**Soft exosuit for both legs**

**Who and why**
- A gait laboratory's own technical team builds suits for its walking studies.
- The wearer stands or walks slowly beside a bench. The suit helps throw each leg forward in swing.

**Help and freedom**
- Hip: at least 18 N m forward while the trailing thigh moves from 20° to 10° behind vertical.
- Knee: at least 8 N m of straightening at 55° of bend. It must never force the knee past straight.
- Free movement: hip 20° back to 50° forward, knee 0 to 55°.
- Pace: one stride in 1.5 s.

**Wearer**
- Reference height 1.80 m. Hip, knee and ankle axes are 920, 490 and 85 mm above the floor. The waist is 326 mm wide and 222 mm deep.
- Fits 1.75 to 1.85 m, with 30 mm of waist adjustment either way.
- At most 5 kg with shoes.
- At the waist, nothing but the tether stands more than 70 mm off the body, so the arms can swing.
- Whatever lies next to the legs comes out for washing.

**Supplies at the wearer's feet**
- 24 V DC, 17 W.
- Compressed air up to 10 bar, 120 l/min continuous from a receiver, with a dump valve on the bench.
- Any air tube connection on the body is G1/8, to suit stock fittings.

**Safety**
- A stop command, a released grip or a lost supply ends all help without software. Help returns only after a deliberate restart.

**Making**
- Five suits a year.
- Middle cost: the suit must be affordable from a project budget, but function comes first.
- The maker is a small harness and laboratory-equipment workshop. It can pay for no moulds or dies, and two people do all the assembly.

## Design

## What a stride asks for

I allow for 45% lost in the soft wraps. With a pull line 92 mm ahead of the hip axis, 18 N m needs 18 / (0.092 × 0.55) = 356 N. At the bent knee the lever is 78 mm, so 8 N m needs 8 / (0.078 × 0.55) = 186 N. I design for a working pull of 356 N at the hip and 230 N at the knee.

In swing the thigh covers nearly 30° in a sixth of the stride, about 2 rad/s. That is 18 × 2 = 36 W at one hip.

There is no frame. The wearer's bones take compression and cloth takes tension. Gravity and the wearer return each joint, and the ankle is not driven.

## What does the pulling

| Choice | Result at the brief's limits | Verdict |
|---|---|---|
| Motors on the belt, winding straps | 36 W at one hip in swing against a 17 W supply; a battery to bridge the peak adds mass | Out |
| Bench winches with sheathed cables | 180° of sheath bend at friction 0.15 turns 230 N into about 370 N at the winch; a geared winch that stalls can also hold its pull | Out |
| Air muscles, 10 mm bore | A quarter of the area gives about 58 N at 15% shortening | Too weak |
| Air muscles, 20 mm bore | About 230 N at 4 bar and 15% shortening | Chosen |

The bought muscle is rated 1,500 N at 6 bar, so at 4 bar and full length it can pull 1,500 × 4/6 = 1,000 N. The controller meters it to 230 N at the knee and 356 N at the hip, but the brackets, straps and buckles in the load path are sized for 1,000 N. The wraps' hook-tape closures and the belt's 600 N loop see only part of it, and are to be tested at full pull.

## A short stroke across a long joint travel

From 30° back to 65° forward, the hip's pull line changes by about 1.66 rad × 92 mm = 153 mm. The 165 mm hip hose gives 25 mm at 15%. Fixed at both ends, it would stop the leg.

So each lower bracket is a runner, loose on its limb, on a tendon that is slack while the wearer stands.

- **Hip:** the runner rises 35 mm before the tendon is taut. At 20° back the hose is 165 − 35 + 32 = 162 mm long, and at 10° back 146 mm. Both are within 15% of shortening, so 230 N is there throughout. The hip's 356 N is not: even on a straight line from 1,000 N at full length to 230 N at 15%, it ends at 12.5%, or 144 mm, which leaves cloth and flesh less than 2 mm to give. With the thigh forward the runner can sink 110 mm, drawn by a shock cord.
- **Knee:** the vented hose is 224 mm long. Bending to 65° asks for 1.13 rad × 78 mm = 88 mm. The tendon gives 62 mm and the hose another 34 mm, 96 mm in all.
- **No overextension:** to pull its tendon taut on a straight knee, the knee hose would have to shrink to 190 − 62 = 128 mm. At its 25% limit it is still 168 mm long.

An elastic strap to the shoe draws the knee runner down. It is 145 mm long when free and 213 mm as worn, so it still pulls with the runner 34 mm down. If the knee hose is filled while the knee is straight, the runner rises 22 mm and this strap alone resists it, with about 30 × 90 / 145 = 19 N. At 100 mm from the knee's axis that is 2 N m.

## Where the pull goes

The hip muscle pulls between the belt and a tendon buckled to the knee wrap, which wedges on the widening thigh. The knee muscle's upper end pulls on the knee wrap, which hangs from the cuff and, by a side strap, from the belt. Its lower end pulls on the calf wrap, held by a stirrup under the heel. The stirrup lies in line with the ankle axis, so it does not turn the foot.

The load straps are 25 mm polyester webbing of 6 kN, six times the full pull. Their buckles are rated 2,500 N.

## Joining metal to cloth

Each muscle end bolts to a bent bracket, with its axis 21 mm off the cloth. Four M4 screws pass through spacers into a tapped plate behind. The 2.5 mm spacers stop the screws at a fixed squeeze on 3 mm cloth.

The worst bending is in the bracket's tongue, which is 36 mm wide: 1,000 × 18.5 / (36 × 5²/6) = 123 MPa, plus 6 MPa of compression. 5052-H32 yields at about 193 MPa, so this is two thirds of yield. A 25 mm tongue would save about 7 g and see 186 MPa, which is too thin a margin. A 4 mm sheet would see about 188 MPa from bending plus 7 MPa of compression, just past yield. The sleeve also bears on the wings and takes part of the moment.

The tipping moment is 1,000 N × 21 mm = 21 N m. Over a 64 mm plate that is a couple of about 330 N, and about 75 N at the knee's 230 N, or 117 N at the hip's 356 N. Foam lies between these plates and the body. At the shin it covers only part of the plate's travel, so pressure there is to be tested.

## Air and valves on the belt

Filled to a 30 mm bore, two hip and two knee hoses hold about 0.47 l. At 5 bar absolute and 40 strides a minute they use 94 l/min. Valves on the bench would add four tubes; at 3 m each that is another 24 l/min, which leaves almost nothing in hand. So each hip carries a pod with two 3/2 valves on a milled manifold. A 200 l/min valve fills a knee hose in about 0.2 s.

A relieving regulator in the hose's end, fixed at 4 bar, guards against the 10 bar line. Should it fail open, 10 bar would reach muscles rated for 6 bar, so a relief valve set between 4 and 6 bar must follow it; the model has none yet.

## Stopping without software

The valves are normally closed and vent when unpowered. Their 24 V runs through the hand switch's stop button and trigger and a self-holding relay. Stop, release or loss of the 24 V drops the relay, and only the start button restores it. Loss of air does not drop it: the muscles go slack, but pull again when the air returns.

## Tubes and leads

An 8 mm hose climbs to the left pod, and a 6 mm tube goes on round the back to the right one. Four 6 mm tubes feed the muscles. Sensor leads run through sewn loops, with a bight at the calf for the bent knee. Leads are tied inside the control box wall, so a tug does not reach the plugs. Socket sizes keep the different kinds of lead apart.

## Materials and making at five a year

| Pieces | Material | Process and what it asks |
|---|---|---|
| Belt, cuffs, wraps, straps, tendons | Fabric (webbing) | Laser-cut flat with sealed edges, then sewn; no cutting dies |
| Belt liner, pads | Foam | Laser-cut, glued |
| Brackets | Aluminium 5052-H32 | Laser-cut, one bend of 7.5 mm inner radius, stud hole drilled after bending |
| Backing and nut plates | Aluminium 6061-T6 | Laser-cut, tapped in a jig; flat |
| Manifolds | Aluminium 6061-T6 | Milled from two faces, side ports drilled in a jig |
| Valve covers, control box | PETG | Printed without supports |
| Controller board | FR4 | Two layers, soldered |
| Muscles, valves, sensors, fittings, buckles, leggings, shoes | Various | Bought |

## Building and servicing

The belt is sewn first, then each leg from the cuff down. Each muscle is bolted between its brackets at the bench and screwed on along the way; the calf wrap is sewn to the knee muscle's tendon after that. Pods and control box follow, then the belt liner, which covers the plates. The leggings are then drawn through, before the shoes go on, and come out for washing.

The backing plates are glued to their cloth, so a muscle can be changed from outside. Two screws open a pod and four open the box.

## Check against the brief

The model lacks four changes: a longer hip hose, a dump valve in the supply hose, a pressure switch before it and a relief valve after the regulator. Release waits for all four.

| Target | Verdict |
|---|---|
| Hip 18 N m | Missed by calculation if the hip loses 45% like the knee, and to be tested. At 230 N there would be 230 × 0.092 = 21 N m before cloth stretch and friction, so a loss above 15% would miss it, and 45% leaves 11.6 N m. The controller therefore meters the hip to 356 N, but the 165 mm hose loses that pull before 10° back once cloth and flesh give 2 mm. A longer hose has to be worked out from the muscle's force curve and the measured give, with room left for its runner above the knee wrap |
| Knee 8 N m | To be tested; 230 × 0.078 × 0.55 = 9.9 N m |
| Hip 20° back, 50° forward | Met: 21° as set, about 30° with 15 mm more tendon; 65° forward |
| Knee 0 to 55° | Met: 65° |
| Knee never forced past straight | Met: the tendon stays slack, and the elastic strap leaves about 2 N m at most |
| 1.5 s stride on 120 l/min | Air use not shown: one fill per stride takes 94 l/min plus a few for the tubes, but a 3/2 valve cannot hold pressure, so the pulses that meter a muscle also vent air. That loss has to be worked out; if it passes the 20 l/min or so in hand, the valves must be of a kind that can hold. Timing to be tested: a knee hose takes about 0.2 s to fill, most of a sixth of the stride. The thigh crosses from 20° to 10° back in about 0.09 s, less than the hip hose takes to fill, so the controller must start filling it earlier |
| 5 kg with shoes | Estimated at 3.9 to 4.5 kg; to be weighed |
| 70 mm off the waist | Met: about 63 mm, at the hung hand switch |
| 1.75 to 1.85 m | Met: at 1.85 m the stirrup needs about 20 mm of its 52 mm tail |
| Waist ±30 mm | Met: 40 mm in, 35 mm out |
| Washing | Met: the leggings are separate |
| 24 V, 17 W | To be measured: four 4 W coils and 1 W of electronics make 17 W if all are on, before the coils of the relay and the dump valve still to be added; the gait does not hold all four on, and the controller must be barred from doing so |
| G1/8 tube connections | Met on the body; the regulator at the tether's far end takes G1/4 |
| Stop, release, lost supply | To be tested for stop, release and lost 24 V. Missed for lost air: help ends, but returns with the air and without a restart. A pressure switch between the regulator and the dump valve must break the relay's holding circuit. Its place on the hose and its lead to the belt have to be worked out; its setting is to be tested, so that a filling hose does not trip it. Missed too for a valve stuck open, which stop and release cannot vent |
| No moulds or dies, assembly by two | Met for moulds and dies: every made piece is cut, sewn, bent, milled, printed or soldered. Assembly by two people is to be tried on the first suit |
| Cost | Not costed; bought parts and workshop hours have to be priced before release |

Weak spots, of which I accept only the last two:
- A valve stuck open mechanically could put 1,000 × 0.092 = 92 N m on the hip, and the hand switch cannot vent it. That case relies on the bench's dump valve. The relay must also feed a 3/2 dump valve between regulator and pods, so that stop or release vents the stuck muscle through the supply hose. It must pass far more than a pod valve's 200 l/min, or the muscles fill too slowly. Its size, its coil's share of the 17 W and its lead from the relay have to be worked out.
- Cloth and tissue may absorb up to half of the muscles' work. That would leave the hip 356 × 0.092 × 0.5 = 16.4 N m, short of 18, so the measured loss must set both its pull and the length of its new hose.
- At 65° the cuff meets the belt, so the wearer cannot sit.
- After a stirrup is adjusted, its heel switch must be stuck on again under the heel.

design.py (build123d, millimetres) builds the pieces and their assembly, and ends with product, the parts list, where each made piece names the folder of its shop programs. Its other words: bodies: what moves as one, the first standing still; joins: how the copies of a body hold; joints: a tree, each at 0 in the pose drawn; cables: drawn only; order: each copy with the way it comes from, and how far; show: about six seconds of the product at work; stands: false if it is held, hung or bolted down; mounted: what a wall, door or bench holds; slings: cloth or cord fast to two bodies; part_of: the larger machine; yearly: how many are made in a year; spec: the ratings, loads, sizes and flows of such a product; drives: what moves each axis. Part 1 of 3:

FILE: design.py
"""Soft exosuit for both legs: four air muscles on a webbing harness that is worn over leggings, with valves and controller on the belt."""
import functools
import math

from build123d import *


LEFT, RIGHT = 1, -1  # the wearer's sides; he faces -y
FRONT, BACK = -1, 1
SIDES = {"left": LEFT, "right": RIGHT}
BOTH, UP, DOWN = (LEFT, RIGHT), (0, 0, 1), (0, 0, -1)
ON_BASE = (Align.CENTER, Align.CENTER, Align.MIN)
UNDER_FACE = (Align.CENTER, Align.CENTER, Align.MAX)

# The wearer's joints, left side
HIP = (92, 0, 920)
KNEE = (108, 0, 490)
ANKLE = (116, 6, 85)
TOE_OUT = {LEFT: 28, RIGHT: 24}

# Leggings as worn, left side: z, inner x, outer x, depth to the front, depth to the back, fullness of front, of back
LEG = [
    (130, 80, 152, 31, 42, 2, 2),
    (220, 73, 157, 44, 48, 2, 2),
    (295, 66, 170, 56, 60, 2, 2),
    (350, 59, 180, 61, 68, 2, 2),
    (415, 58, 179, 60, 68, 2, 2),
    (462, 55, 172, 59, 58, 2, 2),
    (516, 44, 163, 66, 54, 2, 2),
    (542, 39, 163, 63, 58, 2, 2),
    (614, 31, 166, 66, 65, 2, 2),
    (694, 14, 176, 81, 78, 2, 2),
    (754, 5, 181, 88, 88, 2, 2),
    (790, 5, 182, 89, 94, 2, 2),
    (853, 5, 182, 90, 98, 2, 2),
    (868, -14, 183, 98, 102, 2, 2.05),
    (886, -58, 182, 111, 107, 2.05, 2.15),
    (912, -125, 179, 126, 108, 2.1, 2.3),
    (938, -168, 174, 134, 105, 2.2, 2.45),
    (958, -163, 163, 127, 95, 2.4, 2.5),
    (990, -163, 163, 127, 95, 2.5, 2.5),
]
KNIT, TRIM = 1, 8
# The leggings are one garment, which comes out of the harness for washing; they are drawn in zones, from and to, one for each limb and joint
ZONES = {"seat": (830, 990), "thigh": (558, 830), "knee": (400, 558), "shin": (130, 400)}

# Bands round the body: corners (x, y, radius) of the outer face, anticlockwise from above; upright and without creases
PADDED, WEBBING = 3, 1.5  # doubled webbing, or webbing on neoprene; single webbing
HOOK_T, HOOK_W = 1.5, 50  # hook tape; cuffs, wraps and the belt's flap are faced with loop cloth, which it grips anywhere
LAP = PADDED + HOOK_T
BELT_Z = (945, 1035)
BELT_FRONT, BELT_SIDE, BELT_BACK, BELT_CORNER = -140, 176, 108, 239  # the last: x - y of the flat that carries a hip muscle
BELT_FLANK = [(BELT_SIDE, BELT_SIDE - BELT_CORNER, 65), (BELT_SIDE, 46, 30), (134, 88, 60), (80, BELT_BACK, 120)]
# The belt's right end slides over its left one: the flap can draw it 40 in or let it 35 out, and undone it opens fully
BELT_OVER, BELT_LAP, BELT_TAKE_UP, BELT_R = BELT_FRONT - PADDED - 0.2, 35, 40, 25
BELT = [(-BELT_LAP, BELT_FRONT, 0), (BELT_CORNER + BELT_FRONT, BELT_FRONT, BELT_R), *BELT_FLANK, *[(-x, y, r) for x, y, r in BELT_FLANK[::-1]], (-BELT_CORNER - BELT_OVER, BELT_OVER, BELT_R), (0, BELT_OVER, 0)]
LOOP_X = 54
LINER, LINER_Z = 10, (955, BELT_Z[1])
LINED = [(-BELT_LAP + 10, BELT_FRONT, 0), *BELT[1:-1], (-BELT_LAP - BELT_TAKE_UP + 5, BELT_OVER, 0)]
CUFF_Z, CUFF_FRONT, CUFF_SIDE = (777, 830), -94.5, 186
CUFF_LAP = [(10, -39, 0), (24, -69, 80), (54, -83, 0)]  # the 65 mm of its inner end that the outer end covers
THIGH_CUFF = [*CUFF_LAP[:-1], (78.5, CUFF_FRONT, 40), (129.5, CUFF_FRONT, 45), (CUFF_SIDE, -38, 50), (CUFF_SIDE, 44, 8), (129, 101, 45), (58, 101, 50), (2, 45, 95), (2, -32.5, 30)]
KEEPER_X, CUFF_STRAP_END, CUFF_STRAP_W = 93, 112, 30
SHIN_FRONT = -79
WRAP_LAP = [(44, -16, 0), (28, 0, 36), (-28, 0, 36), (-44, -16, 0)]  # the 100 mm over which a wrap's ends lap, about the middle of its back
KNEE_WRAP_Z, KNEE_WRAP_BACK = (528, 614), (98.5, 69)
KNEE_WRAP = [(28, 26.5, 58), (28, -25, 60), (69, SHIN_FRONT, 12), (143, SHIN_FRONT, 9), (170, -30, 40), (170, 31.9, 56)]
CALF_WRAP_Z, CALF_WRAP_BACK, CALF_INSIDE, CALF_SIDE, CALF_FRONT = (306, 420), (119, 71), 54, 184, SHIN_FRONT + 7.5
CALF_WRAP = [(CALF_INSIDE, 34, 30), (CALF_INSIDE, -23, 50), (87, CALF_FRONT, 9), (168, CALF_FRONT, 9), (CALF_SIDE, -16, 50), (CALF_SIDE, 40.4, 45)]
ANKLE_CUFF_D, ANKLE_CUFF_T, ANKLE_CUFF_Z = 78, 2, (62, 138)

# Air muscle, 20 mm bore with pressed ends; z runs from the sleeve's middle toward the stud
BORE, HOSE_D, HOSE_FULL_D, HOSE_SWELL = 20, 25, 35, 20
HIP_HOSE, KNEE_HOSE = 165, 190  # free hose: the hip's vented, the knee's inflated
SLEEVE_D, SLEEVE_L = 32, 26
HOSE_GRIP = 21
FLANGE_D, FLANGE_FLATS, FLANGE_END, FLANGE_SEAT = 25, 19, 38, 17
STUD_D, STUD_PITCH, STUD_L = 10, 1.25, 18  # M10 x 1.25
PORT_Z, AIR_BORE = 28, 6
PULL, FULL_PULL = 230, 1000  # N at 4 bar, 15% short and at full length
HIP_PULL = 356  # N, to which the controller meters the hip; the knee gets PULL
HIP_LEVER, KNEE_LEVER = 0.092, 0.078  # m, from the joint's axis to the pulling muscle
G18_D, G18_PITCH, G18_DRILL, G18_LENGTH = 9.73, 0.907, 8.8, 6  # G1/8 to ISO 228

# Bracket and what backs it
PLATE_T, BEND_R = 5, 7.5
WING_SPAN, WING_L, WING_R = 56, 36, 3
TONGUE_W, LUG_OVER, LUG_HOLE = 36, 11, 10.5
ANCHOR_PITCH, ANCHOR_HOLE, ANCHOR_THREAD = (42, 22), 4.5, 4
BACKING_T, BACKING_R, BACKING_WINDOW = 5, 12, (32, 50)
BACKING_ENDS = (-24, 40)  # from the middle of its screws: long, so that the bracket's tipping presses gently
BACKING_L, BACKING_MIDDLE = BACKING_ENDS[1] - BACKING_ENDS[0], sum(BACKING_ENDS) / 2
NUT_PLATE, NUT_WINDOW, NUT_PLATE_R = (52, 32), (32, 22), 4  # behind the box and the pods, which take no pull
SPACER_D, SQUEEZED = 7, 2.5  # a spacer lies in each of the cloth's holes, and lets the screws squeeze the cloth this thin
BEHIND_PLATE = SQUEEZED + BACKING_T
PAD, PAD_T, PAD_R = (66, 74), 5, 17  # overhangs the plate all round
STAND_OFF = SLEEVE_D / 2 + PLATE_T  # muscle's axis to the cloth

# Muscles on the body, left side: top sleeve's middle, way the brackets face, outward lean, free hose
HIP_FACING, HIP_FLAT, HIP_ALONG = 45, BELT_CORNER / math.sqrt(2), 11
HIP_TOP = (Rot(0, 0, HIP_FACING) * Pos(HIP_ALONG, -HIP_FLAT - STAND_OFF, 1005)).position
MUSCLES = {"hip": (HIP_TOP, HIP_FACING, 17, HIP_HOSE), "knee": (Vector(106, SHIN_FRONT - STAND_OFF, 556), 0, 6, KNEE_HOSE)}

# Runners: each muscle's lower bracket lies loose on its limb, and hangs on a tendon that is slack while the wearer stands
HIP_PLAY, KNEE_PLAY = 35, 62  # how far it rises before the tendon is taut
HIP_DROP, KNEE_DROP = 110, 34  # how far it sinks under a vented hose
HEAD_W, HEAD_START = 62, -34  # the cloth between a runner's bracket and its plate; it reaches 23 past the upper screws
PATCH_TONGUE, PATCH_TONGUE_W = 46, 30  # the hip tendon is sewn on it
KNEE_FOLD = 23  # the knee tendon hangs so far under its plate, and turns up into the calf wrap

# Straps: width, thickness, then (straight, bend angle, inner radius, slant of the bend line) in turn, and the last straight
FLAP_W, FLAP_T, FLAP_Z = 65, 2, 998
LOOP_WIRE, LOOP_W, LOOP_H, LOOP_R = 4, 20, 77, 6
LOOP_TILT = math.asin((BELT_FRONT - BELT_OVER) / LOOP_W)
LOOP_REACH = LOOP_W / 2 * math.cos(LOOP_TILT)
FLAP_START, FLAP_HOOK = -65, (84, 56)
TAB_WRAP = 20
STRAP_W, TAB_L = 25, 50  # all that carry a muscle's pull are polyester webbing of 6 kN, box-stitched over 38 mm or more
THIGH_STRAP_TOP, STIRRUP_TOP, HOSE_LOOP_START = (105, CUFF_FRONT + PADDED, CUFF_Z[1]), 366, (23, 953)
SLACK = [(67.5, 65, 4, 0), *[(13, 130 * (-1) ** k, 4, 0) for k in range(1, 6)], (14.8, 65, 4, 0)]  # 59 mm, for the bent hip
PLEAT = [(43, -180, WEBBING, 0), (10.5, 180, WEBBING, 0)]  # the hip tendon's slack
HIP_TENDON = [*PLEAT, (16, 9.2, 20, 19), (27.1, -36.5, 20, -43.3), (43.4, 21.6, 20, -33), (24, 180, WEBBING, 0), (3, -180, WEBBING, 0)]
TENDON_TAIL, STIRRUP_TAIL = 70, 52  # the last straight of each tail, which its buckle lets out for a wearer up to 1.90 m tall
STIRRUP_INSIDE, STIRRUP_OUTSIDE = [(60.8, 6.4, 20, 0), (162.7, -6.4, 20, 0)], [(77.3, -2.1, 20, 0), (78.9, -15.7, 20, 0), (78.9, 17.8, 20, 0)]
UNDER_HEEL = [(76.6, 12.2, 20, 0), (31.8, 77.8, 12, 0), (40.2, 77.8, 12, 0), (31.8, 12.2, 20, 0)]
FOOT_STRAP_TILT = 9.5
FOOT_STRAP_FREE = 145  # its whole length when free: it is worn stretched, and still pulls with the runner right down
ON_TONGUE = [(20, 61.5, 6, 0), (16, 180, WEBBING, 0)]
STRAPS = {
    "Belt flap": (FLAP_W, FLAP_T, [(LOOP_X - LOOP_REACH - FLAP_START, 195, 2.1, 0), (7.2, -15, 20, 0), (103, -28, 40, 14)], 48),
    "Loop tab": (FLAP_W, FLAP_T, [(3, -TAB_WRAP, BELT_R, 0), (24.8, 190, 2.1, 0), (20, -10, 20, 0)], 3),
    "Keeper": (12, WEBBING, [(7, 30, WEBBING, 0), (1.8, -30, WEBBING, 0), (CUFF_STRAP_W + 1, -30, WEBBING, 0), (1.8, 30, WEBBING, 0)], 7),
    "Lead loop": (10, WEBBING, [(6, 60, WEBBING, 0), (2, -60, WEBBING, 0), (4, -60, WEBBING, 0), (2, 60, WEBBING, 0)], 6),
    "Buckle tab": (STRAP_W, WEBBING, [(TAB_L, 180, WEBBING, 0), (6, 35, 2, 0), (3.3, -35, 2, 0)], TAB_L - 12),
    "Side strap": (STRAP_W, WEBBING, [(83, 10, 20, 0), (54, -10, 20, 0), (40.6, 180, WEBBING, 0), (3, -110, 4, 0), (42, -25, 30, 0)], 28),
    "Rear strap left": (38, WEBBING, [*SLACK, (62, 159, 5, 8), (65, -23, 40, 59), (55, 33, 40, -26), (64, 25, 40, 60)], 270),
    "Rear strap right": (38, WEBBING, [*SLACK, (62, 172, 5, 0), (65, -17, 40, -60), (99, 54, 40, -60), (200, -11, 40, 17)], 73),
    "Thigh strap": (STRAP_W, WEBBING, [(64.6, 6.1, 100, 0), (57.5, 3.9, 100, 0), (63, -10, 100, 0), (22.5, -29.4, 3, 0), (7.2, 29.4, 3, 0)], 37.8),  # hangs the knee wrap from the cuff
    **{f"Hip tendon {name}": (STRAP_W, WEBBING, [(*bend[:3], side * bend[3]) for bend in HIP_TENDON], TENDON_TAIL) for name, side in SIDES.items()},
    "Knee tendon": (HEAD_W, PADDED, [(BACKING_ENDS[1] - HEAD_START + KNEE_FOLD, -180, BEHIND_PLATE / 2, 0)], 125),
    "Stirrup": (STRAP_W, WEBBING, [*STIRRUP_INSIDE, *UNDER_HEEL, *STIRRUP_OUTSIDE, (40.6, -180, WEBBING, 0), (40.6, -17.8, 20 + 3 * WEBBING, 0)], STIRRUP_TAIL),
    "Hose loop": (12, WEBBING, [(12.2, 17, 6, 0), (11.7, 215, 4, 0), (10.4, -52, 3, 0)], 10),  # takes the air hose on the left, the hand switch on the right
    "Calf tab": (25, WEBBING, [(12, 45, 4, 0)], 32),
    "Foot strap": (20, WEBBING, [(26, FOOT_STRAP_TILT, 20, 0), (146.5, 180, WEBBING, 0)], 30),  # elastic webbing, 30 N at twice its free length, good for 150% of stretch
    "Shoe strap left": (20, WEBBING, [*ON_TONGUE, (9, -174, 3, -37), (27, 75, 15, -50), (14, 56, 25, -24)], 62),
    "Shoe strap right": (20, WEBBING, [*ON_TONGUE, (10, -156, 3, -37), (10, 90, 15, -50), (10, 43, 25, -26)], 15),
    "Wing tape": (WING_L, 0.5, [(3, 50, 0.5, 0), (2.3, -50, 0.5, 0), (11.4, -90, 0.5, 0)], 5.6),
}
# Seams that show in a strap's outer face: the straight that each lies on, and its points from that straight's start
SEAMS = {
    "Belt flap": [(2, [(4 + 22 * k, 27 * (-1) ** k) for k in range(5)]), *[(2, [(2, y), (92, y)]) for y in (-30, 30)], (3, [(10, 27), (24, -27), (40, 27)])],
    "Loop tab": [(2, [(x, -30), (x, 30)]) for x in (10, 17)],
}
STITCH_W, STITCH_DEPTH = 0.6, 0.3
BEND_K = 0.5  # cloth keeps its length in the middle of its thickness

# Cam buckles with a sewn eye: on the foot straps, and for 25 mm webbing on the side straps, hip tendons and stirrups
BUCKLE_BAR, BUCKLE_SLOT, BUCKLE_SIDE, BUCKLE_R, BUCKLE_T = 5, 7, 4, 4, 3
BUCKLE_L = 3 * BUCKLE_BAR + 2 * BUCKLE_SLOT
TENDON_TAB_Z, STIRRUP_TAB_Z = 540, 416

# Cam buckle for 38 mm webbing, on the rear straps, which carry no muscle's pull
CAM_L, CAM_W, CAM_BASE, CAM_H = 30, 46, 4, 10
CAM_RIVETS, RIVET_D, WASHER_D, WASHER_T = [(-9.5, -12), (-9.5, 12)], 3, 9, 0.8
REAR_CAM, REAR_STRAP_START = (156, 66, 982), (160, 70, 785)

# Shoe: distance ahead of the ankle, half widths inside and outside, top; any laced shoe will do, as it takes no muscle's pull; one upper with raised seams
SHOE = [(-60, 10, 10, 70), (-55, 22, 22, 84), (-40, 35, 36, 92), (0, 42, 44, 98), (38, 39, 45, 102), (70, 38, 48, 83), (102, 44, 52, 65), (134, 45, 48, 55), (162, 38, 37, 49), (178, 26, 24, 41), (185, 14, 13, 32), (188, 3, 3, 19)]
SOLE_T, WELT, LEATHER, SHOE_FULLNESS = 16, 1.5, 2, 2.6
EYELET_ROWS, EYELET_ANGLE, EYELET_D, LACE_D = [46, 60, 74, 88, 102, 116], 30, 7, 3
SEAM_D = 1.8
SHOE_SEAMS = [  # distance ahead, angle from the outer welt: toe cap, the lacing's facing, and the quarters
    [(150, 15), (153, 45), (150, 70), (148, 90), (150, 110), (153, 135), (150, 165)],
    [(44, 47), (74, 48), (102, 48), (122, 50), (133, 68), (136, 90), (133, 112), (122, 130), (102, 132), (74, 132), (44, 133)],
    [(116, 40), (106, 26), (92, 12)],
    [(116, 140), (106, 154), (92, 168)],
]
HEEL_SWITCH_D, HEEL_SWITCH_T = 25, 2.5

# Valve pod, one on each hip: x toward the back, z out from the belt
POD_Y, POD_Z = 2, 988
POD_L, POD_W, POD_R, MANIFOLD_T = 58, 58, 5, 18
STRAP_GROOVE = STRAP_W + 1  # the side strap passes under the manifold
RELIEF, RELIEF_DEPTH, RELIEF_R = (13, 14), 7.5, 6.5  # at its back's corners, to save weight
VALVE_X, VALVE_PORT_PITCH, VALVE_PORT_D = 8.5, 9, 3
VALVE_SCREWS, VALVE_W, VALVE_ENDS, VALVE_BODY, COIL_H, COIL_Y = [(5, 6), (-5, -6)], 15, (-28, 12.5), 11, 17.5, -11
GALLERY_D, GALLERY_L, PASSAGE_D, PASSAGE_L = 6.5, 39, 4, 22
PORT_THREAD, PORT_DRILLED = 7.5, 9
SENSOR_Y, SENSOR_D = 17.5, 9  # over each valve's outlet passage, so that it reads that muscle
COVER_W, COVER_H, COVER_WALL, COVER_SCREWS, VENT = 62, 20, 1.8, [(22, 23), (-22, -23)], (3, 12)
PRINT_PLAY = 0.7  # on the diameter of printed holes and slots
LEAD_D, POD_LEAD_D, CORD_D = 2.4, 4, 3
POD_LEAD_Z, CORE_Z, BELT_LEAD_Z = 7, 15.8, 1016  # the pod's lead and its cores over the manifold; that lead on the belt
PAIR = [(1.1, "red plastic", -0.6), (1.1, "black plastic", 0.6)]  # two wires side by side: diameter, colour, offset
ELBOW_RISE, ELBOW_REACH, STRAIGHT_L, TUBE_D, SUPPLY_D = 16, 20, 18, 6, 8

# Control box behind the waist: x toward the wearer's right, z out from the belt
BOX_Z = 985
BOX_L, BOX_W, BOX_R, BOX_WALL, BOX_FLOOR, BOX_H, LID_H, LID_TOP = 104, 72, 6, 2.4, 4, 13.4, 7.4, 2
LID_SCREWS, BOARD_SCREWS = (92, 60), (54, 52)
BOARD_L, BOARD_W, BOARD_R, BOARD_T, BOARD_Z, BOARD_HOLE = 80, 62, 2, 1.6, 8, 3.5
INSERT_D = 4
SOCKET_H, SOCKET_L, PLUG_OUT = 4.8, 7.6, 2  # JST PH, side entry
SUPPLY_WIRE_D, TIE_W = 1.5, 2.5
WIRE_Z = BOARD_Z + BOARD_T + 2.6
LEG_SOCKETS = {"pod": (11, 8, POD_LEAD_D), "gyro": (-8, 3, LEAD_D), "heel": (-18, 2, LEAD_D)}  # y, ways, its lead's diameter
SOCKETS = {(name, side): (-side * BOARD_L / 2, y, 90 + 90 * side, ways, lead) for side in BOTH for name, (y, ways, lead) in LEG_SOCKETS.items()}  # mouth's x and y, way it faces, ways, lead
SOCKETS |= {"supply": (0, -25, 270, 4, 2 * SUPPLY_WIRE_D), "stop": (13, -25, 270, 5, CORD_D)}  # these carry 24 V: their outer ways are empty, and key them against the sensors' plugs
SOCKET_NAMES = {2: "Two-way socket", 3: "Three-way socket", 4: "Four-way socket", 5: "Five-way socket", 8: "Eight-way socket"}

# Hand switch, on a coiled cord: held in the hand while the suit works, and hung at the right hip otherwise
GRIP_D, GRIP_L, GRIP_OUT, HOOK_L, STOP_D, STOP_BELOW = 26, 80, 21, 20, 22, 16
COIL_D, COIL_TURNS = 20, 14
REGULATOR_D, REGULATOR_L, G14_D, G14_PITCH, G14_LENGTH = 24, 50, 13.16, 1.337, 8  # in the air hose's far end; G1/4 to ISO 228


def mirrored(shape):
    return mirror(shape, Plane.YZ)


def between(rows, at):
    """The row at any place, on curves through the given rows that never overshoot them."""
    at = min(max(at, rows[0][0]), rows[-1][0])
    k = max(i for i in range(len(rows) - 1) if rows[i][0] <= at)
    step = rows[k + 1][0] - rows[k][0]
    t = (at - rows[k][0]) / step

    def slope(i, column):
        before, after = [(rows[j + 1][column] - rows[j][column]) / (rows[j + 1][0] - rows[j][0]) for j in (max(i - 1, 0), min(i, len(rows) - 2))]
        return 2 * before * after / (before + after) if before * after > 0 else 0

    return [(1 + 2 * t) * (1 - t) ** 2 * rows[k][c] + t * t * (3 - 2 * t) * rows[k + 1][c] + t * (1 - t) * step * ((1 - t) * slope(k, c) - t * slope(k + 1, c)) for c in range(1, len(rows[0]))]


def arch(angle, fullness):
    """A point of the unit half oval, from +1 at 0 degrees to -1 at 180."""
    c, s = math.cos(math.radians(angle)), abs(math.sin(math.radians(angle)))
    r = (abs(c) ** fullness + s**fullness) ** (-1 / fullness)
    return r * c, r * s


# ---------------------------------------------------------------- leggings
def leg_point(z, angle, half, depth=0):
    """A point of the left legging's front or back, from the outer seam (0) to the inner one (180), depth under its face."""

    def face(z, angle):
        inner, outer, front, back, full_front, full_back = between(LEG, z)
        across, out = arch(angle, full_front if half == FRONT else full_back)
        return Vector((inner + outer) / 2 + (outer - inner) / 2 * across, -front * out if half == FRONT else back * out, z)

    if not depth:
        return face(z, angle)
    along = (face(z, angle + 1) - face(z, angle - 1)) * half if 0 < angle < 180 else Vector(0, 1 if angle == 0 else -1, 0)
    outward = Vector(along.Y, -along.X, 0).normalized()
    slope = (face(z + 1, angle) - face(z - 1, angle)).dot(outward) / 2
    return face(z, angle) - outward * depth * math.hypot(1, slope)


def bow(points, way):
    """A smooth curve through the points that leaves along way and comes back against it."""
    ends = [Vector(way) * (points[1] - points[0]).length, -Vector(way) * (points[-1] - points[-2]).length]
    return Edge.make_spline(points, ends, parameters=list(range(len(points))), scale=False)


def leg_curve(z, half, depth):
    return bow([leg_point(z, angle, half, depth) for angle in range(0, 181, 10)], (0, half, 0))


def leg_form(zone, depth, sections=23):
    """The left leg in one of the zones, so far under the leggings' face, and longer than the zone at both ends."""
    low, high = ZONES[zone]
    heights = [low - TRIM + (high - low + 2 * TRIM) * k / (sections - 1) for k in range(sections)]
    return Solid.make_loft([Wire([leg_curve(z, half, depth) for half in (FRONT, BACK)]) for z in heights])


@functools.cache
def make_legging(zone, side):
    if side == RIGHT:
        return mirrored(make_legging(zone, LEFT))
    low, high = ZONES[zone]
    with BuildPart() as tube:
        add(leg_form(zone, 0))
        split(bisect_by=Plane.XY.offset(low))
        split(bisect_by=Plane.XY.offset(high), keep=Keep.BOTTOM)
        add(leg_form(zone, KNIT), mode=Mode.SUBTRACT)
        if zone == "seat":
            split(bisect_by=Plane.YZ)  # the centre seam
    return tube.part


# ---------------------------------------------------------------- bands and straps
def inset(corners, depth):
    """The corners of a band that lies depth further in."""
    points = [Vector(x, y) for x, y, _ in corners]
    inward = [Vector(a.Y - b.Y, b.X - a.X).normalized() for a, b in zip(points, points[1:])]
    moved = [p + (m + n) * depth / (1 + m.dot(n)) for p, m, n in zip(points, inward[:1] + inward, inward + inward[-1:])]
    return [(p.X, p.Y, r and r - depth) for p, (_, _, r) in zip(moved, corners)]


def band(corners, thickness, heights, holes=()):
    """A strip that goes round the body; holes are (place on its outer face, diameter)."""
    with BuildPart() as strip:
        with BuildSketch(Plane.XY.offset(heights[0])):
            with BuildLine():
                faces = [corners, inset(corners, thickness)]
                for face in faces:
                    FilletPolyline(*[c[:2] for c in face], radius=[c[2] for c in face[1:-1]])
                for end in (0, -1):
                    Line(faces[0][end][:2], faces[1][end][:2])
            make_face()
        extrude(amount=heights[1] - heights[0])
        for place, diameter in holes:
            with Locations(place):
                Hole(diameter / 2, thickness + 0.1)
    return strip.part


def strap_course(name):
    """The strap's sections, each four corners, in stretches (straight, bend, straight and so on), the frame where each bend starts, and where each straight does."""
    width, thickness, bends, last = STRAPS[name]

    def section(frame, slant=0, shift=0):
        edges = [(side * width / 2 * math.tan(slant) + shift / math.cos(slant), side * width / 2) for side in (-1, 1)]
        return [(frame * Pos(*edges[k], z)).position for k, z in ((0, 0), (1, 0), (1, thickness), (0, thickness))]

    frame = Location()
    stretches, frames, starts, start = [], [], [frame], section(frame)
    for straight, angle, radius, slant in bends:
        frame = frame * Pos(straight, 0, 0)
        frames.append(frame)
        allowance = math.radians(abs(angle)) * (radius + BEND_K * thickness)
        centre = radius + thickness if angle > 0 else -radius
        count = max(4, round(abs(angle) / 15))
        bend = []
        for share in [k / count for k in range(count + 1)]:
            rolled = frame * Rot(0, 0, -slant) * Pos(0, 0, centre) * Rot(0, -angle * share, 0) * Pos(-allowance * share, 0, -centre) * Rot(0, 0, slant)
            bend.append(section(rolled, math.radians(slant), allowance * share))
        stretches += [[start, bend[0]], bend]
        frame, start = rolled * Pos(allowance / math.cos(math.radians(slant)), 0, 0), bend[-1]
        starts.append(frame)
    return [*stretches, [start, section(frame * Pos(last, 0, 0))]], frames, starts


@functools.cache
def make_strap(name):
    """Starts at the origin along +x, with its underside on z = 0."""
    stretches = strap_course(name)[0]
    faces = [Face(Wire.make_polygon(corners)) for corners in (stretches[0][0], stretches[-1][-1])]
    for sections in stretches:
        edges = [Edge.make_spline(list(rail), parameters=list(range(len(rail)))) if len(rail) > 2 else Edge.make_line(*rail) for rail in zip(*sections)]
        faces += [Face.make_surface_from_curves(edges[k - 1], edges[k]) for k in range(4)]
    with BuildPart() as strap:
        add(Solid(Shell(faces)).fix())
        for straight, points in SEAMS.get(name, ()):
            with BuildSketch(Plane(strap_course(name)[2][straight]).offset(-1)):
                for start, end in zip(points, points[1:]):
                    SlotCenterPoint((Vector(start) + Vector(end)) / 2, end, STITCH_W)
            extrude(amount=1 + STITCH_DEPTH, mode=Mode.SUBTRACT)
    return strap.part


# ---------------------------------------------------------------- where things sit
def muscle_end(muscle, end, side):
    """The frame of a muscle's "top" or "bottom" end: z toward the stud, y toward the body."""
    top, facing, lean, hose = MUSCLES[muscle]
    frame = Pos(side * top.X, top.Y, top.Z) * Rot(0, 0, side * facing) * Rot(0, -side * lean, 0)
    return frame if end == "top" else frame * Pos(0, 0, -hose - SLEEVE_L) * Rot(0, 180, 0)


def anchor(muscle, end, side):
    """The cloth's face under that end's bracket, z outward."""
    return muscle_end(muscle, end, side) * Pos(0, STAND_OFF, 0) * Rot(90, 0, 0)


def on_cloth(x, y, z, facing, side, way=DOWN):
    """A frame on upright cloth: z outward, facing so many degrees from the front toward that side, x along way."""
    outward = Vector(side * math.sin(math.radians(facing)), -math.cos(math.radians(facing)), 0)
    return Location(Plane((side * x, y, z), x_dir=way, z_dir=outward))


def anchor_screws(place):
    return [place * spot for spot in GridLocations(*ANCHOR_PITCH, 2, 2).local_locations]


def anchor_holes(*places):
    return [(spot, SPACER_D) for place in places for spot in anchor_screws(place)]


def on_flat(corners, stretch, z, side, way=None):
    """A frame on the middle of that stretch of a band: x the way it runs, or as given."""
    start, end = [Vector(corner[:2]) for corner in corners[stretch:stretch + 2]]
    along, spot = (end - start).normalized(), (start + end) / 2
    return on_cloth(spot.X, spot.Y, z, math.degrees(math.atan2(along.Y, along.X)), side, way or (side * along.X, along.Y, 0))


def cam_buckle(side):
    """The rear strap's, on the belt: x the way its strap is pulled."""
    return on_cloth(*REAR_CAM, 135, side, UP)


def cam_rivets(side):
    return [cam_buckle(side) * Pos(x, y, 0) for x, y in CAM_RIVETS]


def buckle_tab(strap, side):
    """Where the tab of that strap's buckle starts on its band: x toward the buckle."""
    return {
        "Side strap": on_cloth(CUFF_SIDE, POD_Y, CUFF_Z[0], 90, side, UP),
        "Hip tendon": on_flat(KNEE_WRAP, 3, TENDON_TAB_Z, side, UP),
        "Stirrup": on_cloth(CALF_SIDE, ANKLE[1], STIRRUP_TAB_Z, 90, side),
    }[strap]


def strap_by_bend(name, bend, frame):
    """Places a strap so that this bend of it starts at the frame."""
    return frame * strap_course(name)[1][bend].inverse()


def foot(side):
    return Pos(side * ANKLE[0], ANKLE[1], 0) * Rot(0, 0, side * TOE_OUT[side])


def foot_strap(side):
    """Where the foot strap starts on the knee tendon, under the bracket's lug: x down the shin, z toward it."""
    return Location(Plane((anchor("knee", "bottom", side) * Pos(0, FLANGE_END - 2, WEBBING)).position, x_dir=DOWN, z_dir=(0, 1, 0)))


def pod(side):
    return on_cloth(BELT_SIDE, POD_Y, POD_Z, 90, side, (0, 1, 0))


BOX = on_cloth(0, BELT_BACK, BOX_Z, 180, LEFT, (-1, 0, 0))


# ---------------------------------------------------------------- belt, cuffs, wraps and tendons
def wrap(corners, back):
    """A wrap's whole way round: its inner end, the corners, and its outer end over the inner one."""
    lap = [(x + back[0], y + back[1], r) for x, y, r in WRAP_LAP]
    return [*lap[:-1], *corners, *inset(lap, -LAP)[1:]]


def centred(width):
    return -width / 2, width / 2


def bands(name):
    """Corners, thickness, heights and holes of a band, as worn on the left."""
    over_lap = inset(CUFF_LAP, -LAP - WEBBING)
    (x0, y0, _), (x1, y1, _), front = *over_lap[1:], CUFF_FRONT - WEBBING
    return {
        "Waist belt": (BELT, PADDED, BELT_Z, anchor_holes(BOX, *[p for s in BOTH for p in (anchor("hip", "top", s), pod(s))]) + [(p, RIVET_D) for s in BOTH for p in cam_rivets(s)]),
        "Belt liner": (inset(LINED, PADDED), LINER, LINER_Z, []),
        "Thigh cuff": ([*THIGH_CUFF, *inset(CUFF_LAP, -LAP)[1:]], PADDED, CUFF_Z, []),
        "Cuff hook tape": (inset(CUFF_LAP, -HOOK_T), HOOK_T, centred(HOOK_W), []),
        "Cuff strap": ([*over_lap[:2], (x0 + (x1 - x0) * (front - y0) / (y1 - y0), front, 30), (CUFF_STRAP_END, front, 0)], WEBBING, centred(CUFF_STRAP_W), []),
        "Knee wrap": (wrap(KNEE_WRAP, KNEE_WRAP_BACK), PADDED, KNEE_WRAP_Z, anchor_holes(anchor("knee", "top", LEFT))),
        "Calf wrap": (wrap(CALF_WRAP, CALF_WRAP_BACK), PADDED, CALF_WRAP_Z, []),
        "Wrap hook tape": (inset(WRAP_LAP, -HOOK_T), HOOK_T, centred(HOOK_W), []),
    }[name]


@functools.cache
def make_band(name, side=LEFT):
    return band(*bands(name)) if side == LEFT else mirrored(make_band(name))


def make_flap_hook_tape():
    """Under the flap's zigzag seam."""
    with BuildPart() as tape:
        Box(*FLAP_HOOK, HOOK_T, align=ON_BASE)
    return tape.part


def knee_tendon_holes():
    return [(-HEAD_START + spot.position.Y, spot.position.X) for spot in anchor_screws(Pos())]


def make_knee_tendon():
    """Its head is clamped between bracket and plate; it hangs in a fold, which unrolls as the bracket rises, and is sewn inside the calf wrap."""
    with BuildPart() as tendon:
        add(make_strap("Knee tendon"))
        with Locations(*[(x, y, PADDED) for x, y in knee_tendon_holes()]):
            Hole(SPACER_D / 2, PADDED + 0.1)
    return tendon.part


def patch_outline():
    """The left hip patch, anticlockwise: a head along the leaning muscle, and a tongue that hangs plumb."""
    lean, x, end = math.radians(MUSCLES["hip"][2]), HEAD_W / 2, BACKING_ENDS[1]
    tip = [(PATCH_TONGUE * math.sin(lean) + k * PATCH_TONGUE_W / 2 * math.cos(lean), end + PATCH_TONGUE * math.cos(lean) - k * PATCH_TONGUE_W / 2 * math.sin(lean), 2) for k in (1, -1)]
    return [(x, HEAD_START, 10), (x, end, 10), *tip, (-PATCH_TONGUE_W / 2, end + 6, 10), (-x, end + 2, 10), (-x, HEAD_START, 10)]


def make_hip_patch():
    """Clamped between a hip muscle's lower bracket and its plate; turned over for the right side."""
    outline = patch_outline()
    with BuildPart() as patch:
        with BuildSketch():
            with BuildLine():
                FilletPolyline(*[c[:2] for c in outline], radius=[c[2] for c in outline], close=True)
            make_face()
            with GridLocations(*ANCHOR_PITCH, 2, 2):
                Circle(SPACER_D / 2, mode=Mode.SUBTRACT)
        extrude(amount=PADDED / 2, both=True)
    return patch.part


def make_ankle_cuff():
    with BuildPart() as cuff:
        Cylinder(ANKLE_CUFF_D / 2, ANKLE_CUFF_Z[1] - ANKLE_CUFF_Z[0], align=ON_BASE)
        Hole(ANKLE_CUFF_D / 2 - ANKLE_CUFF_T)
    return cuff.part


def make_belt_loop():
    x, y = LOOP_W / 2, LOOP_H / 2
    with BuildPart() as loop:
        with BuildLine() as path:
            FilletPolyline((x, 0), (x, y), (-x, y), (-x, 0), radius=LOOP_R)
        with BuildSketch(Plane((x, 0, 0), z_dir=(0, 1, 0))):
            Circle(LOOP_WIRE / 2)
        sweep(path=path.wire())
        mirror(about=Plane.XZ)
    return loop.part


# ---------------------------------------------------------------- brackets
def bracket_outline(length):
    """The bracket's face, anticlockwise, from the wings to the given length along the tongue."""
    half = [(WING_SPAN / 2, -WING_L / 2, WING_R), (WING_SPAN / 2, WING_L / 2, WING_R), (TONGUE_W / 2, WING_L / 2, WING_R), (TONGUE_W / 2, length, WING_R)]
    return half + [(-x, z, r) for x, z, r in half[::-1]]


def make_bracket():
    """In the frame of a muscle's end: the sleeve lies on the wings, and the lug takes the stud."""
    top, back = SLEEVE_D / 2, FLANGE_END + PLATE_T
    outline = bracket_outline(back + 10)
    with BuildPart() as bracket:
        with BuildSketch(Plane.YZ) as section:
            Polygon((top, -WING_L / 2), (STAND_OFF, -WING_L / 2), (STAND_OFF, back), (-LUG_OVER, back), (-LUG_OVER, FLANGE_END), (top, FLANGE_END), align=None)
            fillet(section.vertices().sort_by_distance((top, FLANGE_END))[0], BEND_R)
            fillet(section.vertices().sort_by_distance((STAND_OFF, back))[0], BEND_R + PLATE_T)
        extrude(amount=WING_SPAN / 2, both=True)
        with BuildSketch(Plane.XZ):
            with BuildLine():
                FilletPolyline(*[c[:2] for c in outline], radius=[c[2] for c in outline], close=True)
            make_face()
        extrude(amount=STAND_OFF, both=True, mode=Mode.INTERSECT)
        fillet(bracket.edges().filter_by(Axis.Z).group_by(Axis.Y)[0], WING_R)
        with Locations(Plane.XY.offset(back)):
            Hole(LUG_HOLE / 2, PLATE_T)
        with Locations(*anchor_screws(Pos(0, top, 0) * Rot(90, 0, 0))):
            Hole(ANCHOR_HOLE / 2, PLATE_T)
    return bracket.part


def make_backing_plate():
    with BuildPart() as plate:
        with BuildSketch():
            with Locations((0, BACKING_MIDDLE)):
                RectangleRounded(WING_SPAN, BACKING_L, BACKING_R)
                RectangleRounded(*BACKING_WINDOW, BACKING_R / 2, mode=Mode.SUBTRACT)
            with GridLocations(*ANCHOR_PITCH, 2, 2):
                Circle(ANCHOR_THREAD / 2, mode=Mode.SUBTRACT)
        extrude(amount=BACKING_T)
    return plate.part


def make_nut_plate():
    with BuildPart() as plate:
        with BuildSketch():
            RectangleRounded(*NUT_PLATE, NUT_PLATE_R)
            RectangleRounded(*NUT_WINDOW, NUT_PLATE_R, mode=Mode.SUBTRACT)
            with GridLocations(*ANCHOR_PITCH, 2, 2):
                Circle(ANCHOR_THREAD / 2, mode=Mode.SUBTRACT)
        extrude(amount=BACKING_T)
    return plate.part


def make_anchor_pad():
    with BuildPart() as pad:
        with BuildSketch():
            RectangleRounded(*PAD, PAD_R)
        extrude(amount=PAD_T)
    return pad.part


def make_buckle(width):
    """One strap is sewn round its first bar; the sprung lever pinches the other against its last one."""
    nose, slot = BUCKLE_BAR / 2 + BUCKLE_SLOT - 2 * WEBBING, width + 1
    with BuildPart() as buckle:
        with BuildSketch():
            RectangleRounded(BUCKLE_L, slot + 2 * BUCKLE_SIDE, BUCKLE_R)
            with GridLocations(BUCKLE_BAR + BUCKLE_SLOT, 0, 2, 1):
                RectangleRounded(BUCKLE_SLOT, slot, 0.5, mode=Mode.SUBTRACT)
        extrude(amount=BUCKLE_T)
        with BuildSketch(Plane.XZ):
            Polygon((-5, -1), (-5, -3), (nose - 1, -2), (nose, 0), (nose, BUCKLE_T), (0, BUCKLE_T), (0, 0), align=None)
        extrude(amount=slot / 2 - 1, both=True)
    return buckle.part


def make_strap_slider():
    """Grips the left rear strap's tail."""
    width = STRAPS["Rear strap left"][0]
    with BuildPart() as slider:
        with BuildSketch(Plane.YZ):
            RectangleRounded(width + 5, WEBBING + 4, 2)
            Rectangle(width, WEBBING, mode=Mode.SUBTRACT)
        extrude(amount=7, both=True)
    return slider.part


# ---------------------------------------------------------------- air muscle (bought)
def turned(profile):
    """The half section of a round piece, from (radius, z) corners."""
    return Face(Wire.make_polygon([(r, 0, z) for r, z in profile]))


def make_flange(ported):
    tip, groove, tail = -SLEEVE_L / 2, -SLEEVE_L / 2 + HOSE_GRIP, FLANGE_END + STUD_L
    ribs = [p for z in range(int(tip) + 3, int(groove) - 3, 5) for p in ((BORE / 2, z), (BORE / 2 + 0.5, z + 3), (BORE / 2, z + 3.5))]
    with BuildPart() as flange:
        revolve(turned([(0, tip), (BORE / 2 - 1, tip), (BORE / 2, tip + 1), *ribs, (BORE / 2, groove), (HOSE_D / 2, groove), (HOSE_D / 2, groove + 2), (BORE / 2, groove + 2), (BORE / 2, SLEEVE_L / 2),
                        (FLANGE_D / 2, SLEEVE_L / 2), (FLANGE_D / 2, FLANGE_END - 2), (FLANGE_SEAT / 2, FLANGE_END), (STUD_D / 2, FLANGE_END), (STUD_D / 2, tail - 1), (STUD_D / 2 - 1, tail), (0, tail)]), Axis.Z)
        with Locations(*[(side * (FLANGE_FLATS / 2 + 5), 0, SLEEVE_L / 2 + 5) for side in (-1, 1)]):
            Box(10, FLANGE_D, FLANGE_END, align=ON_BASE, mode=Mode.SUBTRACT)
        if ported:
            with Locations((0, 0, tip)):
                Cylinder(AIR_BORE / 2, PORT_Z + AIR_BORE / 2 - tip, align=ON_BASE, mode=Mode.SUBTRACT)
            with Locations(Plane((FLANGE_FLATS / 2, 0, PORT_Z), z_dir=(1, 0, 0))):
                Cylinder(G18_D / 2, G18_LENGTH + 2, align=UNDER_FACE, mode=Mode.SUBTRACT)
    return flange.part


def make_sleeve():
    """Pressed onto the hose, with its collar locked in the flange's groove."""
    r, end, collar = SLEEVE_D / 2, SLEEVE_L / 2, -SLEEVE_L / 2 + HOSE_GRIP + 2
    with BuildPart() as sleeve:
        revolve(turned([(HOSE_D / 2, -end), (r - 1.5, -end), (r - 0.5, -end + 1), (r - 0.5, end - 8), (r, end - 7), (r, end - 3), (FLANGE_D / 2 + 1, end), (BORE / 2, end), (BORE / 2, collar), (HOSE_D / 2, collar)]), Axis.Z)
    return sleeve.part


def make_hose(free, diameter):
    """Hangs from the top sleeve's middle."""
    top, bottom, wall = -SLEEVE_L / 2, -SLEEVE_L / 2 - free, (HOSE_D - BORE) / 2
    with BuildPart() as hose:
        with BuildSketch(Plane.XZ):
            with BuildLine():
                for neck, belly in ((HOSE_D / 2, diameter / 2), (BORE / 2, diameter / 2 - wall)):
                    Line((neck, top + HOSE_GRIP), (neck, top))
                    Spline((neck, top), (belly, top - HOSE_SWELL), tangents=[((belly - neck) / 7, -1), (0, -1)]) if belly > neck else Line((neck, top), (belly, top - HOSE_SWELL))
                    Line((belly, top - HOSE_SWELL), (belly, bottom + HOSE_SWELL))
                    Spline((belly, bottom + HOSE_SWELL), (neck, bottom), tangents=[(0, -1), ((neck - belly) / 7, -1)]) if belly > neck else Line((belly, bottom + HOSE_SWELL), (neck, bottom))
                    Line((neck, bottom), (neck, bottom - HOSE_GRIP))
                for z in (top + HOSE_GRIP, bottom - HOSE_GRIP):
                    Line((BORE / 2, z), (HOSE_D / 2, z))
            make_face()
        revolve(axis=Axis.Z)
    return hose.part


# ---------------------------------------------------------------- shoes (bought)
def shoe_point(ahead, angle, depth=0):
    """A point of the left shoe's upper, from the outer welt (0) over the top to the inner one (180)."""
    inner, outer, top = between(SHOE, ahead)
    across, up = arch(angle, SHOE_FULLNESS)
    return Vector((outer - inner) / 2 + ((outer + inner) / 2 - depth) * across, -ahead, SOLE_T + (top - SOLE_T - depth) * up)


def shoe_stations(margin=0):
    heel, toe = SHOE[0][0] + margin, SHOE[-1][0] - margin
    return [heel + (toe - heel) * (1 - math.cos(math.pi * (k + 2) / 28) / math.cos(math.pi * 2 / 28)) / 2 for k in range(25)]


def shoe_last(depth):
    sections = []
    for ahead in shoe_stations(depth * 1.5):
        points = [shoe_point(ahead, angle, depth * 1.3) for angle in range(0, 181, 15)]
        sections.append(Wire([bow(points, (0, 0, 1)), Edge.make_line(points[-1], points[0])]))
    return Solid.make_loft(sections)


@functools.cache
def make_shoe_upper(side):
    if side == RIGHT:
        return mirrored(make_shoe_upper(LEFT))
    outside, inside = shoe_last(0), Pos(0, 0, -0.5) * shoe_last(LEATHER)
    with BuildPart() as upper:
        add(outside)
        add(inside, mode=Mode.SUBTRACT)
        with Locations((0, 0, ANKLE_CUFF_Z[0] - 10)):
            Cylinder(ANKLE_CUFF_D / 2, ANKLE_CUFF_D, align=ON_BASE, mode=Mode.SUBTRACT)
        with Locations(Pos(0, 0, ANKLE_CUFF_Z[0] - 16) * Rot(0, 0, 2 - TOE_OUT[LEFT])):
            Box(ANKLE_CUFF_D + 8, STRAP_W + 10, ANKLE_CUFF_D, align=ON_BASE, mode=Mode.SUBTRACT)  # the collar gives way to the stirrup and the heel lead
        for seam in SHOE_SEAMS:
            with BuildLine() as line:
                Spline(*[shoe_point(*spot, -0.2) for spot in seam])
            with BuildSketch(Plane(line.line @ 0, z_dir=line.line % 0)):
                Circle(SEAM_D / 2)
            sweep(path=line.line)
        for ahead in EYELET_ROWS[2:]:
            with BuildLine() as lace:
                ThreePointArc(*[shoe_point(ahead, 90 + k * (EYELET_ANGLE - 7), -0.6) for k in (-1, 0, 1)])
            with BuildSketch(Plane(lace.line @ 0, z_dir=lace.line % 0)):
                Circle(LACE_D / 2)
            sweep(path=lace.line)
    return upper.part


@functools.cache
def make_shoe_sole(side):
    if side == RIGHT:
        return mirrored(make_shoe_sole(LEFT))
    rim = [(outer + WELT, -ahead) for ahead, _, outer, _ in SHOE[1:-1]] + [(0, -SHOE[-1][0] - 2 * WELT)]
    rim += [(-inner - WELT, -ahead) for ahead, inner, _, _ in SHOE[-2:0:-1]] + [(0, -SHOE[0][0] + 2 * WELT)]
    with BuildPart() as sole:
        with BuildSketch():
            with BuildLine():
                Spline(*rim[::-1], periodic=True)
            make_face()
        extrude(amount=SOLE_T, dir=(0, 0, 1))
    return sole.part


def make_cam_buckle():
    """The strap runs along x under the sprung lever, which grips it."""
    with BuildPart() as buckle:
        with BuildSketch():
            RectangleRounded(CAM_L, CAM_W, 3)
        extrude(amount=CAM_BASE)
        with BuildSketch(Plane.XZ) as lever:
            Polygon((-4, CAM_BASE), (12, CAM_BASE), (12, CAM_H - 2), (0, CAM_H), (-4, CAM_H - 1), align=None)
            fillet(lever.vertices().sort_by(Axis.Y)[2:], 1.5)
        extrude(amount=CAM_W / 2, both=True)
        with Locations((0, 0, CAM_BASE)):
            Box(CAM_L, 39, WEBBING, align=ON_BASE, mode=Mode.SUBTRACT)
        with Locations(*[(x, y, CAM_BASE) for x, y in CAM_RIVETS]):
            CounterBoreHole(RIVET_D / 2, 3, 2, CAM_BASE)
    return buckle.part


def make_eyelet():
    with BuildPart() as eyelet:
        Cylinder(EYELET_D / 2, 1)
        Hole(EYELET_D / 4)
    return eyelet.part


def eyelets(side):
    places = []
    for ahead in EYELET_ROWS:
        for angle in (90 - EYELET_ANGLE, 90 + EYELET_ANGLE):
            p, normal = shoe_point(ahead, angle), (shoe_point(ahead, angle + 1) - shoe_point(ahead, angle - 1)).cross(shoe_point(ahead + 1, angle) - shoe_point(ahead - 1, angle))
            places.append(foot(side) * Location(Plane((side * p.X, p.Y, p.Z), z_dir=(side * normal.X, normal.Y, normal.Z))) * Pos(0, 0, 0.3))
    return places


# ---------------------------------------------------------------- valve pod
def drilled(diameter, depth):
    """What a 118 degree drill takes out, down from z = 0."""
    return Solid.revolve(turned([(0, 0), (diameter / 2, 0), (diameter / 2, -depth), (0, -depth - diameter / 2 / math.tan(math.radians(59)))]), 360, Axis.Z)


VALVES = [Pos(-VALVE_X, 0, MANIFOLD_T), Pos(VALVE_X, 0, MANIFOLD_T) * Rot(0, 0, 180)]  # the front one's outlet is at +y, the rear one's at -y
OUTLETS = [valve * Pos(0, POD_W / 2, -MANIFOLD_T / 2) * Rot(-90, 0, 0) for valve in VALVES]
EXHAUSTS = [valve * Pos(0, -POD_W / 2, -MANIFOLD_T / 2) * Rot(90, 0, 0) for valve in VALVES]
INLET = Location(Plane((POD_L / 2, 0, MANIFOLD_T / 2), x_dir=(0, -1, 0), z_dir=(1, 0, 0)))
SENSORS = [valve * Pos(0, SENSOR_Y, 0) for valve in VALVES]
# Holes in the valve face: places, drill, depth, thread, its depth
MANIFOLD_HOLES = [
    ([valve * Pos(0, k * VALVE_PORT_PITCH, 0) for valve in VALVES for k in (-1, 0, 1)], VALVE_PORT_D, MANIFOLD_T / 2, 0, 0),
    ([valve * Pos(x, y, 0) for valve in VALVES for x, y in VALVE_SCREWS], 2.05, 8.5, 2.5, 6.5),
    ([Pos(x, y, MANIFOLD_T) for x, y in COVER_SCREWS], 2.5, 9, 3, 7),
    (SENSORS, 4.2, 8.5, 5, 5.5),
]


def make_manifold():
    with BuildPart() as manifold:
        with BuildSketch():
            RectangleRounded(POD_L, POD_W, POD_R)
            with GridLocations(*ANCHOR_PITCH, 2, 2):
                Circle(ANCHOR_HOLE / 2, mode=Mode.SUBTRACT)
        extrude(amount=MANIFOLD_T)
        Box(STRAP_GROOVE, POD_W, WEBBING, align=ON_BASE, mode=Mode.SUBTRACT)
        with BuildSketch():
            with GridLocations(POD_L, POD_W, 2, 2):
                RectangleRounded(2 * RELIEF[0], 2 * RELIEF[1], RELIEF_R)
        extrude(amount=RELIEF_DEPTH, mode=Mode.SUBTRACT)
        for places, drill, depth, thread, thread_depth in MANIFOLD_HOLES:
            with Locations(*places):
                add(drilled(drill, depth), mode=Mode.SUBTRACT)
                if thread:
                    Cylinder(thread / 2, thread_depth, align=UNDER_FACE, mode=Mode.SUBTRACT)
        with Locations(INLET, *OUTLETS, *EXHAUSTS):  # G1/8 ports
            Cylinder(G18_D / 2, PORT_THREAD, align=UNDER_FACE, mode=Mode.SUBTRACT)
            add(drilled(G18_DRILL, PORT_DRILLED), mode=Mode.SUBTRACT)
        with Locations(*OUTLETS, *EXHAUSTS):
            add(drilled(PASSAGE_D, PASSAGE_L), mode=Mode.SUBTRACT)
        with Locations(INLET):
            add(drilled(GALLERY_D, GALLERY_L), mode=Mode.SUBTRACT)
    return manifold.part

def make_valve_cover():
    with BuildPart() as cover:
        with BuildSketch():
            RectangleRounded(POD_L, COVER_W, POD_R)
        extrude(amount=COVER_H)
        chamfer(cover.edges().group_by(Axis.Z)[-1], 1.5)
        with BuildSketch():
            RectangleRounded(POD_L - 2 * COVER_WALL, COVER_W - 2 * COVER_WALL, POD_R - COVER_WALL)
            with Locations(*[(x * 1.1, y * 1.1) for x, y in COVER_SCREWS]):
                RectangleRounded(12, 11.5, 3, mode=Mode.SUBTRACT)
        extrude(amount=COVER_H - COVER_WALL, mode=Mode.SUBTRACT)
        with Locations(*[(x, y, COVER_H) for x, y in COVER_SCREWS]):
            Hole((3 + PRINT_PLAY) / 2)
        with BuildSketch(Plane.YZ.offset(POD_L / 2)):  # slides over the lead, whose tie stops against the wall
            SlotCenterToCenter(2 * POD_LEAD_Z, POD_LEAD_D + PRINT_PLAY, rotation=90)
        extrude(amount=-COVER_WALL, mode=Mode.SUBTRACT)
        with BuildSketch(Plane.XZ):  # vents for the coils' heat
            with GridLocations(VALVE_X, 0, 3, 1):
                SlotCenterToCenter(2 * VENT[1], VENT[0], rotation=90)
        extrude(amount=COVER_W / 2, both=True, mode=Mode.SUBTRACT)
    return cover.part


def make_valve():
    """3/2 sub-base valve: outlet, supply and exhaust in a row under it, and the coil at the exhaust's end."""
    with BuildPart() as valve:
        with BuildSketch(Plane.YZ):
            Polygon((VALVE_ENDS[0], 0), (VALVE_ENDS[1], 0), (VALVE_ENDS[1], VALVE_BODY), (COIL_Y, VALVE_BODY), (COIL_Y, COIL_H), (VALVE_ENDS[0], COIL_H), align=None)
        extrude(amount=VALVE_W / 2, both=True)
        with GridLocations(0, VALVE_PORT_PITCH, 1, 3):
            Cylinder(VALVE_PORT_D / 2, 4, align=ON_BASE, mode=Mode.SUBTRACT)
        with Locations(*VALVE_SCREWS):
            Hole(2.7 / 2)
    return valve.part


def make_pressure_sensor():
    with BuildPart() as sensor:
        with BuildSketch():
            RegularPolygon(SENSOR_D / 2, 6, major_radius=False)
        extrude(amount=4)
        Cylinder(SENSOR_D / 2, COIL_H, align=ON_BASE)
        Cylinder(2.5, 4, align=UNDER_FACE)  # M5
    return sensor.part


def make_fitting(outlets):
    """Push-in fitting on a G1/8 thread: outlets are (angle, tube) round its stem, or none for a straight one."""
    with BuildPart() as fitting:
        Cylinder(G18_D / 2, G18_LENGTH, align=UNDER_FACE)
        with BuildSketch():
            RegularPolygon(13 / 2, 6, major_radius=False)
        extrude(amount=5)
        Cylinder(5.3, ELBOW_RISE + 6 if outlets else STRAIGHT_L - 2, align=ON_BASE)
        mouths = [(Pos(0, 0, ELBOW_RISE) * Rot(0, 0, angle) * Rot(0, 90, 0) * Pos(0, 0, ELBOW_REACH), tube) for angle, tube in outlets] or [(Pos(0, 0, STRAIGHT_L), TUBE_D)]
        for mouth, tube in mouths:
            with Locations(mouth):
                Cylinder(tube / 2 + 1.7, 3, align=UNDER_FACE)
                if outlets:
                    with Locations((0, 0, -2)):
                        Cylinder(tube / 2 + 2 if tube == TUBE_D else tube / 2 + 1.8, ELBOW_REACH - 2, align=UNDER_FACE)
        for mouth, tube in mouths:
            with Locations(mouth):
                Cylinder(tube / 2, 12, align=UNDER_FACE, mode=Mode.SUBTRACT)
                Cylinder(tube / 2 - 1, ELBOW_REACH, align=UNDER_FACE, mode=Mode.SUBTRACT)
        with Locations((0, 0, -G18_LENGTH)):
            Cylinder(2.5, G18_LENGTH + (ELBOW_RISE + 3.5 if outlets else 5), align=ON_BASE, mode=Mode.SUBTRACT)
    return fitting.part


def make_silencer():
    with BuildPart() as silencer:
        Cylinder(G18_D / 2, G18_LENGTH, align=UNDER_FACE)
        with BuildSketch():
            RegularPolygon(13 / 2, 6, major_radius=False)
        extrude(amount=4)
        Cone(5.5, 4.5, 7, align=ON_BASE)
        Cylinder(2.5, G18_LENGTH, align=UNDER_FACE, mode=Mode.SUBTRACT)
    return silencer.part


def muscle_elbow(muscle, side):
    """In the side port; the left ones point up the muscle, the right ones down."""
    return muscle_end(muscle, "top", side) * Location(Plane((side * FLANGE_FLATS / 2, 0, PORT_Z), x_dir=(0, 0, side), z_dir=(side, 0, 0)))


# ---------------------------------------------------------------- control box
def socket(name):
    """A socket's mouth on the board's top, x the way it faces, in the box's frame."""
    x, y, facing, *_ = SOCKETS[name]
    return Pos(x, y, BOARD_Z + BOARD_T) * Rot(0, 0, facing)


def make_box_base():
    with BuildPart() as base:
        with BuildSketch():
            RectangleRounded(BOX_L, BOX_W, BOX_R)
        extrude(amount=BOX_H)
        with BuildSketch(Plane.XY.offset(BOX_FLOOR)):
            RectangleRounded(BOX_L - 2 * BOX_WALL, BOX_W - 2 * BOX_WALL, BOX_R - BOX_WALL)
            with GridLocations(*LID_SCREWS, 2, 2):
                Circle(4.5, mode=Mode.SUBTRACT)
        extrude(amount=BOX_H, mode=Mode.SUBTRACT)
        with GridLocations(*BOARD_SCREWS, 2, 2):
            Cylinder(4, BOARD_Z, align=ON_BASE)
        for pitch, top in ((BOARD_SCREWS, BOARD_Z), (LID_SCREWS, BOX_H)):
            with Locations((0, 0, top)), GridLocations(*pitch, 2, 2):
                Cylinder(INSERT_D / 2, 6, align=UNDER_FACE, mode=Mode.SUBTRACT)
        with GridLocations(*ANCHOR_PITCH, 2, 2):
            Hole((ANCHOR_THREAD + PRINT_PLAY) / 2)
        for name, (*_, lead) in SOCKETS.items():  # notches for the leads; a tie on each lead stops against the wall
            with BuildSketch(Plane(socket(name) * Location(Plane.YZ))):
                with Locations((0, BOX_H - BOARD_Z - BOARD_T)):
                    SlotCenterToCenter(2 * (BOX_H - WIRE_Z), lead + PRINT_PLAY, rotation=90)
            extrude(amount=14, mode=Mode.SUBTRACT)
    return base.part


def make_box_lid():
    with BuildPart() as lid:
        with BuildSketch():
            RectangleRounded(BOX_L, BOX_W, BOX_R)
        extrude(amount=LID_H)
        chamfer(lid.edges().group_by(Axis.Z)[-1], 1.2)
        with BuildSketch():
            RectangleRounded(BOX_L - 2 * BOX_WALL, BOX_W - 2 * BOX_WALL, BOX_R - BOX_WALL)
            with GridLocations(*LID_SCREWS, 2, 2):
                Circle(4.5, mode=Mode.SUBTRACT)
        extrude(amount=LID_H - LID_TOP, mode=Mode.SUBTRACT)
        with GridLocations(60, BOX_W - 2 * BOX_WALL - 1.2, 2, 2):  # ribs whose ends locate the lid, 0.5 clear
            Box(8, 2.4, LID_H - 1, align=ON_BASE)
        with GridLocations(60, BOX_W - 2 * BOX_WALL - 2.3, 2, 2):
            Box(8, 1.3, 2, align=UNDER_FACE)
        with GridLocations(*LID_SCREWS, 2, 2):
            Hole((3 + PRINT_PLAY) / 2)
        for name, (*_, lead) in SOCKETS.items():  # the notches' upper halves
            if lead / 2 > BOX_H - WIRE_Z:
                with BuildSketch(Plane(Pos(0, 0, -BOX_H) * socket(name) * Location(Plane.YZ))):
                    with Locations((0, WIRE_Z - BOARD_Z - BOARD_T)):
                        Circle((lead + PRINT_PLAY) / 2)
                extrude(amount=14, mode=Mode.SUBTRACT)
    return lid.part


def make_board():
    with BuildPart() as board:
        with BuildSketch():
            RectangleRounded(BOARD_L, BOARD_W, BOARD_R)
            with GridLocations(*BOARD_SCREWS, 2, 2):
                Circle(BOARD_HOLE / 2, mode=Mode.SUBTRACT)
        extrude(amount=BOARD_T)
    return board.part


def make_socket(ways):
    """JST PH side-entry socket with its keyed plug in it."""
    with BuildPart() as housing:
        Box(SOCKET_L, 2 * ways + 1.9, SOCKET_H, align=(Align.MAX, Align.CENTER, Align.MIN))
        with Locations((0, 0, 0.6)):
            Box(PLUG_OUT, 2 * ways + 0.8, SOCKET_H - 0.8, align=(Align.MIN, Align.CENTER, Align.MIN))
    return housing.part
